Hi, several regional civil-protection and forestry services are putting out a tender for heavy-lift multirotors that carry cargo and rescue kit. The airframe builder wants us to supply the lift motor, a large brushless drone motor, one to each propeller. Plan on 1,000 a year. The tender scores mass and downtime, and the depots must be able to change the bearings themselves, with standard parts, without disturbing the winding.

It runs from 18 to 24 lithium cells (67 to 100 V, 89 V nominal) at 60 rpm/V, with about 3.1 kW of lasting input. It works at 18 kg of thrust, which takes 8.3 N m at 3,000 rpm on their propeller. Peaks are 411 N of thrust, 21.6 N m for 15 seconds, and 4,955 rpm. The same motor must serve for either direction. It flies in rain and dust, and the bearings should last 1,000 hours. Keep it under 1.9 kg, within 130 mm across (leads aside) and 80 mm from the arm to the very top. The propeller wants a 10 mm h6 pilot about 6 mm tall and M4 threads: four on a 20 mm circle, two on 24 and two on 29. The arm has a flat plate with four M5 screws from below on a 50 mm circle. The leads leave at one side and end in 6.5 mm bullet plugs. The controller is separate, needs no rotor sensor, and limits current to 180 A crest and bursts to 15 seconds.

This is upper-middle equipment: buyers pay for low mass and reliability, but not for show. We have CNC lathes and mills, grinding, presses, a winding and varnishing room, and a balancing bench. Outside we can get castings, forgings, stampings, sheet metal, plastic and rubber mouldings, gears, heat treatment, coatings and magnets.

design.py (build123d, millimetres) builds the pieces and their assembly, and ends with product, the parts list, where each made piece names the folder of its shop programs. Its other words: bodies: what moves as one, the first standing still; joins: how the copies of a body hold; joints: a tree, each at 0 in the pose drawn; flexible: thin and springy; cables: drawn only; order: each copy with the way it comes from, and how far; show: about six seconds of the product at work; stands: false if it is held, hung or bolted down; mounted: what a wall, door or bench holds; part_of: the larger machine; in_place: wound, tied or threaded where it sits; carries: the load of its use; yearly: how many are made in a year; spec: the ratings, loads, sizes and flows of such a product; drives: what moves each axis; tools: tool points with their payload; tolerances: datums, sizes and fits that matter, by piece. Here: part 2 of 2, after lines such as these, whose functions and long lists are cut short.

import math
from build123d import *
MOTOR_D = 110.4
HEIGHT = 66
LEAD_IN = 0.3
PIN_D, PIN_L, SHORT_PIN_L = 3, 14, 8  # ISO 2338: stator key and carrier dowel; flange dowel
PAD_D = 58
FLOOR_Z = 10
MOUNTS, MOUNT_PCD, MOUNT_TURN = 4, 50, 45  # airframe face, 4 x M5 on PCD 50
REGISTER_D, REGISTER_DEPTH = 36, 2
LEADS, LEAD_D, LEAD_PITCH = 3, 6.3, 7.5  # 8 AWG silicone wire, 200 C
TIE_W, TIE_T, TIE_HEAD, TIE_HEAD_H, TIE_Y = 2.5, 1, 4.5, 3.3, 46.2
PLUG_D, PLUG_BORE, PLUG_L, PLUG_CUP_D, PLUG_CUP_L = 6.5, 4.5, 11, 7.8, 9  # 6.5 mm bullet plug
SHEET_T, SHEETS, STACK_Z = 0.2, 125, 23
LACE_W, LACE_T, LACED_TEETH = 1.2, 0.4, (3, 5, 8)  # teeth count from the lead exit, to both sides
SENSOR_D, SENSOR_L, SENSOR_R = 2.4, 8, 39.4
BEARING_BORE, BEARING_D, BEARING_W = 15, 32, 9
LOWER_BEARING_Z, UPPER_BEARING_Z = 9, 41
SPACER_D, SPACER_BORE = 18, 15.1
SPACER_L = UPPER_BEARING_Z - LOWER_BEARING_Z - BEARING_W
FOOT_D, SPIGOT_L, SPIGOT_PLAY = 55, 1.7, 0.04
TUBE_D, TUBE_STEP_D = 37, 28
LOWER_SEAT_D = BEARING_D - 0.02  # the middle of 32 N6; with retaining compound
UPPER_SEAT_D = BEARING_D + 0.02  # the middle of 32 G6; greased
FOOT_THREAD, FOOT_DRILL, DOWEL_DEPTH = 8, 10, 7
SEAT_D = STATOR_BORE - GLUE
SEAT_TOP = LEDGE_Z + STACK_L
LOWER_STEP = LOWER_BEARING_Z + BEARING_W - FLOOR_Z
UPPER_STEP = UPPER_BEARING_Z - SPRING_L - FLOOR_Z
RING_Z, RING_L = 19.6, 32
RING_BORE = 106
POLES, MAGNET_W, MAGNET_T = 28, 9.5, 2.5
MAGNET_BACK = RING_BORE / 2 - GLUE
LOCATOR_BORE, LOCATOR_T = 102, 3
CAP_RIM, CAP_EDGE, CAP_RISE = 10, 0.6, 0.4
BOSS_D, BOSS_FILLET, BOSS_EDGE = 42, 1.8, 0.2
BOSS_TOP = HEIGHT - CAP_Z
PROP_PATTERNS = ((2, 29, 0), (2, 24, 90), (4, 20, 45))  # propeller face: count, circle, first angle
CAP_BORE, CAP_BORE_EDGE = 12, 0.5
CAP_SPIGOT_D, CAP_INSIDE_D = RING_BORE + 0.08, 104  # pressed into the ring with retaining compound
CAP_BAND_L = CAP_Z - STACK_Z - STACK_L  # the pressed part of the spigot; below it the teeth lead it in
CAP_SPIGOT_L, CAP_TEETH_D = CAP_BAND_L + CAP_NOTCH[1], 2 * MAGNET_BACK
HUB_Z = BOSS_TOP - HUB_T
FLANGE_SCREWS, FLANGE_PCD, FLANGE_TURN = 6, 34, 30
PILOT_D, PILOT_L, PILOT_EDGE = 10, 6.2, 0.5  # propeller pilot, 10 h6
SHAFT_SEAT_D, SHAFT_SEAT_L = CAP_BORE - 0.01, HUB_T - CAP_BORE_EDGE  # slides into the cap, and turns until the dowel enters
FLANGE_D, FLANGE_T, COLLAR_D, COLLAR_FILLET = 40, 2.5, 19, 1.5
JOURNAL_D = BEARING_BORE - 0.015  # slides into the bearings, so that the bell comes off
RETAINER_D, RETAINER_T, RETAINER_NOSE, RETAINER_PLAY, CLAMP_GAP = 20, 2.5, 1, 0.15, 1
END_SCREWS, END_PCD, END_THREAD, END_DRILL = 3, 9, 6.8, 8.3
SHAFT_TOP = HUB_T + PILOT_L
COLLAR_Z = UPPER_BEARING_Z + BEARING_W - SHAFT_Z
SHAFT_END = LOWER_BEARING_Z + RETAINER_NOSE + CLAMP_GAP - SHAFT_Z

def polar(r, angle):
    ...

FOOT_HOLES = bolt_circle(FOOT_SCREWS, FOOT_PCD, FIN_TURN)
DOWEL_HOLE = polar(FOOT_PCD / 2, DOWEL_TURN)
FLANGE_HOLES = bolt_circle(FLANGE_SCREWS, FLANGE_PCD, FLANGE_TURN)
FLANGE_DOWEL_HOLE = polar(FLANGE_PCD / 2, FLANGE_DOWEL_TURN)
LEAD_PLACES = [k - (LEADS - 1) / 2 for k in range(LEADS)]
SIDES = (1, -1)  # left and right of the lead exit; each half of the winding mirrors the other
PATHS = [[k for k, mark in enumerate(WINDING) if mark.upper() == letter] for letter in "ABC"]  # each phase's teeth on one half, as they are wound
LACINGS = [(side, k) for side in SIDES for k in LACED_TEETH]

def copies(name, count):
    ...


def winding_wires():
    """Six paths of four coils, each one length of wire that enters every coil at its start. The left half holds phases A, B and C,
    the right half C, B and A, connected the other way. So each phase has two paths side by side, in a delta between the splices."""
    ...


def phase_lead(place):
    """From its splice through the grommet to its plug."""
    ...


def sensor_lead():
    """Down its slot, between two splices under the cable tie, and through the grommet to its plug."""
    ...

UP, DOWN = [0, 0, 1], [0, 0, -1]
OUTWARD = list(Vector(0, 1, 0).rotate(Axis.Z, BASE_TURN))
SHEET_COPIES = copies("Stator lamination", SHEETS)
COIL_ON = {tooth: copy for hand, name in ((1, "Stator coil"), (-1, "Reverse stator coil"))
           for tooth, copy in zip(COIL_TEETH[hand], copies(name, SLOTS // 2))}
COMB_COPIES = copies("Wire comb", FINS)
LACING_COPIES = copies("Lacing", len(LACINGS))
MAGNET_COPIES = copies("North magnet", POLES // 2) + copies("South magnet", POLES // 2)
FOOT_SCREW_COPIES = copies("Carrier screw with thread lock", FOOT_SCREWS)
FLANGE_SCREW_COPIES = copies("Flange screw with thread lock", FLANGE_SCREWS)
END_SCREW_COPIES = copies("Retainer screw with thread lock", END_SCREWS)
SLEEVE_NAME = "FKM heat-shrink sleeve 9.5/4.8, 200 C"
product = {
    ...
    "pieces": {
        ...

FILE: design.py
        "Stator key": {"bought": f"ISO2338 {PIN_D}x{PIN_L}", "material": "stainless steel 303", "finish": "stainless steel"},
        "Carrier dowel": {"bought": f"ISO2338 {PIN_D}x{PIN_L}", "material": "stainless steel 303", "finish": "stainless steel"},
        "Flange dowel": {"bought": f"ISO2338 {PIN_D}x{SHORT_PIN_L}", "material": "stainless steel 303", "finish": "stainless steel"},
        # All screws are of class 10.9, with a zinc flake coat.
        "Carrier screw with thread lock": {"bought": "ISO4762 M4x12", "finish": "zinc steel"},
        "Flange screw with thread lock": {"bought": "ISO4762 M3x8", "finish": "zinc steel"},
        "Retainer screw with thread lock": {"bought": "ISO4762 M3x10", "finish": "zinc steel"},
        "Lacing": {"bought": f"braided glass lacing tape {LACE_W} x {LACE_T}", "material": "fabric", "finish": "white fabric", "grams": 0.05},
        "Phase splice": {"bought": "copper parallel splice terminal 16 mm2", "material": "copper", "finish": "tin", "grams": 0.6},
        "Splice sleeve": {"bought": SLEEVE_NAME, "material": "rubber FKM", "finish": "black plastic", "grams": 0.2},
        "Cable tie": {"bought": f"cable tie 100 x {TIE_W}, 150 N, 240 C", "material": "PEEK", "finish": "black plastic", "grams": 0.3},
        "Bullet plug": {"bought": f"gold-plated bullet plug {PLUG_D} mm, 200 A", "material": "brass", "finish": "gold", "grams": 3.4},
        "Plug sleeve": {"bought": SLEEVE_NAME, "material": "rubber FKM", "finish": "black plastic", "grams": 0.3},
        "Winding sensor": {"bought": f"NTC thermistor 10 kOhm in PEEK tube {SENSOR_D} x {SENSOR_L}, 250 C, with twin PTFE lead",
                           "material": "PEEK", "finish": "black plastic", "grams": 0.1},
        "Sensor plug": {"bought": "two-way signal plug", "material": "PPS-GF40", "finish": "black plastic", "grams": 0.3},
    },
    "bodies": {
        "stator": ["Base-1"],
        "bell": ["Rotor cap-1", "Rotor ring-1", "Magnet locator-1", "Shaft-1", "Flange dowel-1", "Bearing spacer-1", "Shaft retainer-1",
                 *copies("Bearing inner ring", 2), *MAGNET_COPIES, *FLANGE_SCREW_COPIES, *END_SCREW_COPIES],
    },
    "joins": [
        ["Carrier dowel-1", "Base-1", "press"],
        ["Stator key-1", "Stator carrier-1", "glue"],
        *[[sheet, "Stator carrier-1", "glue"] for sheet in SHEET_COPIES],
        *[[upper, lower, "glue"] for lower, upper in zip(SHEET_COPIES, SHEET_COPIES[1:])],
        # Each coil is shut in on its tooth, between yoke and shoe. The varnish that bonds it to all the sheets is not listed
        *[[lacing, COIL_ON[tooth], "linked"] for lacing, tooth in zip(LACING_COPIES, LACINGS)],
        ["Winding sensor-1", COIL_ON[1, 0], "glue"],  # by the winding's varnish
        *[[comb, "Stator carrier-1", "glue"] for comb in COMB_COPIES],
        ["Bearing outer ring-1", "Stator carrier-1", "press"],
        # Pressed and bonded; the cap's teeth between the magnets key it as well
        ["Rotor ring-1", "Rotor cap-1", "press"],
        ["Flange dowel-1", "Rotor cap-1", "press"],
        *[[piece, "Rotor ring-1", "glue"] for piece in MAGNET_COPIES + ["Magnet locator-1"]],
        ["Grommet-1", "Base-1", "snap"],
        *[[f"Splice sleeve-{k + 1}", f"Phase splice-{k + 1}", "glue"] for k in range(LEADS)],
        *[["Cable tie-1", sleeve, "tie"] for sleeve in copies("Splice sleeve", LEADS)],
        *[[f"Plug sleeve-{k + 1}", f"Bullet plug-{k + 1}", "glue"] for k in range(LEADS)],
    ],
    "joints": [{"name": "rotor", "type": "hinge", "on": "stator", "moves": "bell", "at": [0, 0, UPPER_BEARING_Z], "axis": UP}],
    # Direct drive. Phase currents: 45 A rms (63 A crest) at the rated torque, an estimate; 127 A rms (180 A crest) at the peak.
    # The peak is for bursts of 15 s: at 27.6 A/mm2 rms, class 200 wire rises from 100 to 183 C even if no heat leaves it.
    "drives": [{"joint": "rotor", "by": [SHEET_COPIES[SHEETS // 2], "Rotor ring-1"], "rated": 8.6, "peak": 21.6, "speed": 4955 * 6, "brake": False}],
    "tools": [{"on": "Rotor cap-1", "at": [0, 0, HEIGHT], "payload_kg": 18}],
    # Supply: three phases from an outside controller rated 200 A, which takes up to 136 A from a battery of 67 to 100 V.
    # Each phase: 200 A bullet plug, 8 AWG silicone lead, splice, four winding ends. The controller senses the rotor by its back-EMF,
    # limits the current to 180 A crest and its time to 15 s, and stops the motor. A thermistor between two coils tells it how hot
    # a burst starts, once it has an input for that. So there is no fuse, brake, encoder, rotor sensor,
    # board or stop button, and no wire reaches the bell. Crossovers and winding ends wear silicone-glass sleeving (200 C, 2.5 kV).
    # The bared wires are soldered in splices and plugs; cores and solder are not drawn
    "cables": [phase_lead(place) for place in LEAD_PLACES] + winding_wires() + [sensor_lead()],
    "order": [
        {"put": ["Stator carrier-1"]},
        {"put": COMB_COPIES, "from": DOWN, "travel": 14},
        {"group": "wound core", "steps": [
            {"put": SHEET_COPIES[:1]},
            *[{"put": [sheet], "from": UP, "travel": 2} for sheet in SHEET_COPIES[1:]],
            *[{"put": [COIL_ON[side, tooth]], "in_place": "wound"} for side in SIDES for path in PATHS for tooth in path],
            {"put": ["Winding sensor-1"], "from": DOWN, "travel": 30},
            {"put": LACING_COPIES, "in_place": "tied"}]},
        {"put": ["@wound core"], "from": UP, "travel": 40},
        {"put": ["Stator key-1"], "from": UP, "travel": 20},
        # The ends are laid in the combs and spliced to the leads in the open. The stator is varnished (seats masked), baked and tested with its leads on.
        {"group": "splices", "steps": [
            {"put": copies("Phase splice", LEADS)},
            *[{"put": [sleeve], "from": OUTWARD, "travel": 10} for sleeve in copies("Splice sleeve", LEADS)],
            {"put": ["Cable tie-1"], "in_place": "tied"}]},
        {"put": ["@splices"], "from": OUTWARD, "travel": 20},
        {"put": ["Grommet-1"], "from": OUTWARD, "travel": 10},
        {"put": ["Sensor plug-1"], "from": OUTWARD, "travel": 12},
        {"put": copies("Plug sleeve", LEADS), "from": OUTWARD, "travel": 20},
        {"put": copies("Bullet plug", LEADS), "from": OUTWARD, "travel": 12},
        {"group": "base", "steps": [
            {"put": ["Base-1"]},
            {"put": ["Carrier dowel-1"], "from": UP, "travel": 18}]},
        {"put": ["@base"], "from": DOWN, "travel": 20},
        {"put": FOOT_SCREW_COPIES, "from": DOWN, "travel": 20},  # 3 N m
        # Both bearings go in, and come out again, with the base on.
        {"put": ["Bearing outer ring-1", "Bearing inner ring-1"], "from": DOWN, "travel": 20},
        {"put": ["Bearing spacer-1"], "from": UP, "travel": 36},
        {"put": ["Wave spring-1"], "from": UP, "travel": 14},
        {"put": ["Bearing O-ring-1"], "from": UP, "travel": 8},
        {"put": ["Bearing outer ring-2", "Bearing inner ring-2"], "from": UP, "travel": 12},
        {"group": "bell", "steps": [
            {"put": ["Rotor cap-1"]},
            {"put": ["Flange dowel-1"], "from": DOWN, "travel": 22},
            {"put": ["Rotor ring-1"], "from": DOWN, "travel": 12},
            {"put": MAGNET_COPIES, "from": DOWN, "travel": 32},
            {"put": ["Magnet locator-1"], "from": DOWN, "travel": 8},
            {"put": ["Shaft-1"], "from": DOWN, "travel": 56},
            {"put": FLANGE_SCREW_COPIES, "from": DOWN, "travel": 55}]},  # 1.3 N m
        # The bell is balanced with epoxy putty, and lowered in a guided fixture against the magnets' pull
        {"put": ["@bell"], "from": UP, "travel": 45},
        {"put": ["Shaft retainer-1"], "from": DOWN, "travel": 12},
        {"put": END_SCREW_COPIES, "from": DOWN, "travel": 18},  # 1.3 N m, by turns: 6.5 kN on the inner rings, none through the balls
        {"put": ["Bottom cover-1"], "from": DOWN, "travel": 12},  # 8 N m, with thread lock
    ],
    "show": [
        {"move": {"rotor": 90}, "seconds": 1.5},
        {"move": {"rotor": 630}, "seconds": 3, "steady": True},
        {"move": {"rotor": 720}, "seconds": 1.5},
    ],
    "carries": [{"on": ["Rotor cap-1"], "newtons": 411, "way": UP}],
    "tolerances": {
        "Base": {"general": "ISO 2768-mK", "datums": [[PAD_D / 2 - 3, 0, FLOOR_Z], [REGISTER_D / 2, 0, FLOOR_Z - 1]],
                 "features": [{"at": [REGISTER_D / 2, 0, FLOOR_Z - 1], "size": "H7"},
                              {"at": [*DOWEL_HOLE, FLOOR_Z / 2], "size": "JS7", "position": 0.05},
                              *[{"at": [x, y, FLOOR_Z - 2], "position": 0.2} for x, y in FOOT_HOLES]]},
        "Stator carrier": {"general": "ISO 2768-mK", "datums": [[(BEARING_D + TUBE_STEP_D) / 4, 0, LOWER_STEP], [LOWER_SEAT_D / 2, 0, LOWER_STEP / 2]],
                           "features": [{"at": [LOWER_SEAT_D / 2, 0, LOWER_STEP / 2], "size": "JS6"},
                                        {"at": [UPPER_SEAT_D / 2, 0, SEAT_TOP], "size": "JS6", "position": 0.03},
                                        {"at": [(BEARING_D + TUBE_STEP_D) / 4, 0, UPPER_STEP], "place": 0.05},
                                        {"at": [SEAT_D / 2, 0, UPPER_STEP], "size": "h7", "position": 0.06},
                                        {"at": [(REGISTER_D - SPIGOT_PLAY) / 2, 0, -SPIGOT_L / 2], "size": "h7", "position": 0.04},
                                        {"at": [*DOWEL_HOLE, DOWEL_DEPTH / 2], "size": "H7", "position": 0.05},
                                        *[{"at": [x, y, FOOT_THREAD / 2], "position": 0.2} for x, y in FOOT_HOLES]]},
        "Bearing spacer": {"general": "ISO 2768-fK", "datums": [[SPACER_D / 2 - 0.5, 0, 0], [SPACER_BORE / 2, 0, SPACER_L / 2]],
                           "features": [{"at": [SPACER_BORE / 2, 0, SPACER_L / 2], "size": "H9"},
                                        {"at": [SPACER_D / 2 - 0.5, 0, SPACER_L], "place": 0.05}]},
        "Shaft retainer": {"general": "ISO 2768-fK", "datums": [[RETAINER_D / 2 - 1, 0, 0], [(BEARING_BORE - RETAINER_PLAY) / 2, 0, LEAD_IN]],
                           "features": [{"at": [0, 0, RETAINER_NOSE], "place": 0.1}]},
        "Magnet locator": {"general": "ISO 2768-fK", "datums": [[(LOCATOR_BORE + RING_BORE) / 4, 0, 0], [MAGNET_BACK, 0, LOCATOR_T / 2]],
                           "features": [{"at": [MAGNET_BACK, 0, LOCATOR_T / 2], "size": "h8"}]},
        "Rotor cap": {"general": "ISO 2768-mK", "datums": [[FLANGE_PCD / 2 + 2, 0, HUB_Z], [CAP_BORE / 2, 0, CAP_RIM]],
                      "features": [{"at": [CAP_BORE / 2, 0, CAP_RIM], "size": "H6"},
                                   {"at": [CAP_SPIGOT_D / 2, 0, -1], "size": "js6", "position": 0.06},
                                   {"at": [*polar(CAP_TEETH_D / 2, 180 / POLES), -CAP_BAND_L - 1], "size": "h8"},
                                   {"at": [BOSS_D / 2 - 2, 0, BOSS_TOP], "place": 0.03},
                                   {"at": [*FLANGE_DOWEL_HOLE, HUB_Z + 2], "size": "JS7", "position": 0.05},
                                   *[{"at": [x, y, HUB_Z + 2], "position": 0.1} for x, y in FLANGE_HOLES]]},
        "Rotor ring": {"general": "ISO 2768-mK", "datums": [[(RING_BORE + MOTOR_D) / 4, 0, RING_L], [RING_BORE / 2, 0, RING_L / 2]],
                       "features": [{"at": [RING_BORE / 2, 0, RING_L / 2], "size": "JS7"}]},
        "Shaft": {"general": "ISO 2768-mK", "datums": [[FLANGE_D / 4, 0, 0], [JOURNAL_D / 2, 0, SHAFT_END / 2]],
                  "features": [{"at": [JOURNAL_D / 2, 0, SHAFT_END / 2], "size": "js5"},
                               {"at": [SHAFT_SEAT_D / 2, 0, SHAFT_SEAT_L / 2], "size": "js5"},
                               {"at": [PILOT_D / 2, 0, SHAFT_TOP - PILOT_L / 2], "size": "h6", "position": 0.02},
                               {"at": [COLLAR_D / 2 - 0.5, 0, COLLAR_Z], "place": 0.05},
                               {"at": [-END_PCD / 2, 0, SHAFT_END], "place": 0.15},
                               *[{"at": [x, y, -FLANGE_T / 2], "position": 0.1} for x, y in [FLANGE_DOWEL_HOLE, *FLANGE_HOLES]]]},
    },
    "stands": False,
    "mounted": ["Base-1"],
    "part_of": "multirotor drone",
    # Watts: the lasting input, an estimate; a burst takes 11,500.
    "spec": {"grams": 1573, "size": [MOTOR_D, None, HEIGHT + PILOT_L], "volts": 89, "watts": 3100, "rpm": 4955, "use": "vehicle, outdoor",
             "mates": [["Base-1", f"PCD {MOUNT_PCD}"], ["Rotor cap-1", f"PCD {PROP_PATTERNS[-1][1]}"]],
             "loads": [{"joint": "rotor", "newton_metres": 21.6}]},
}
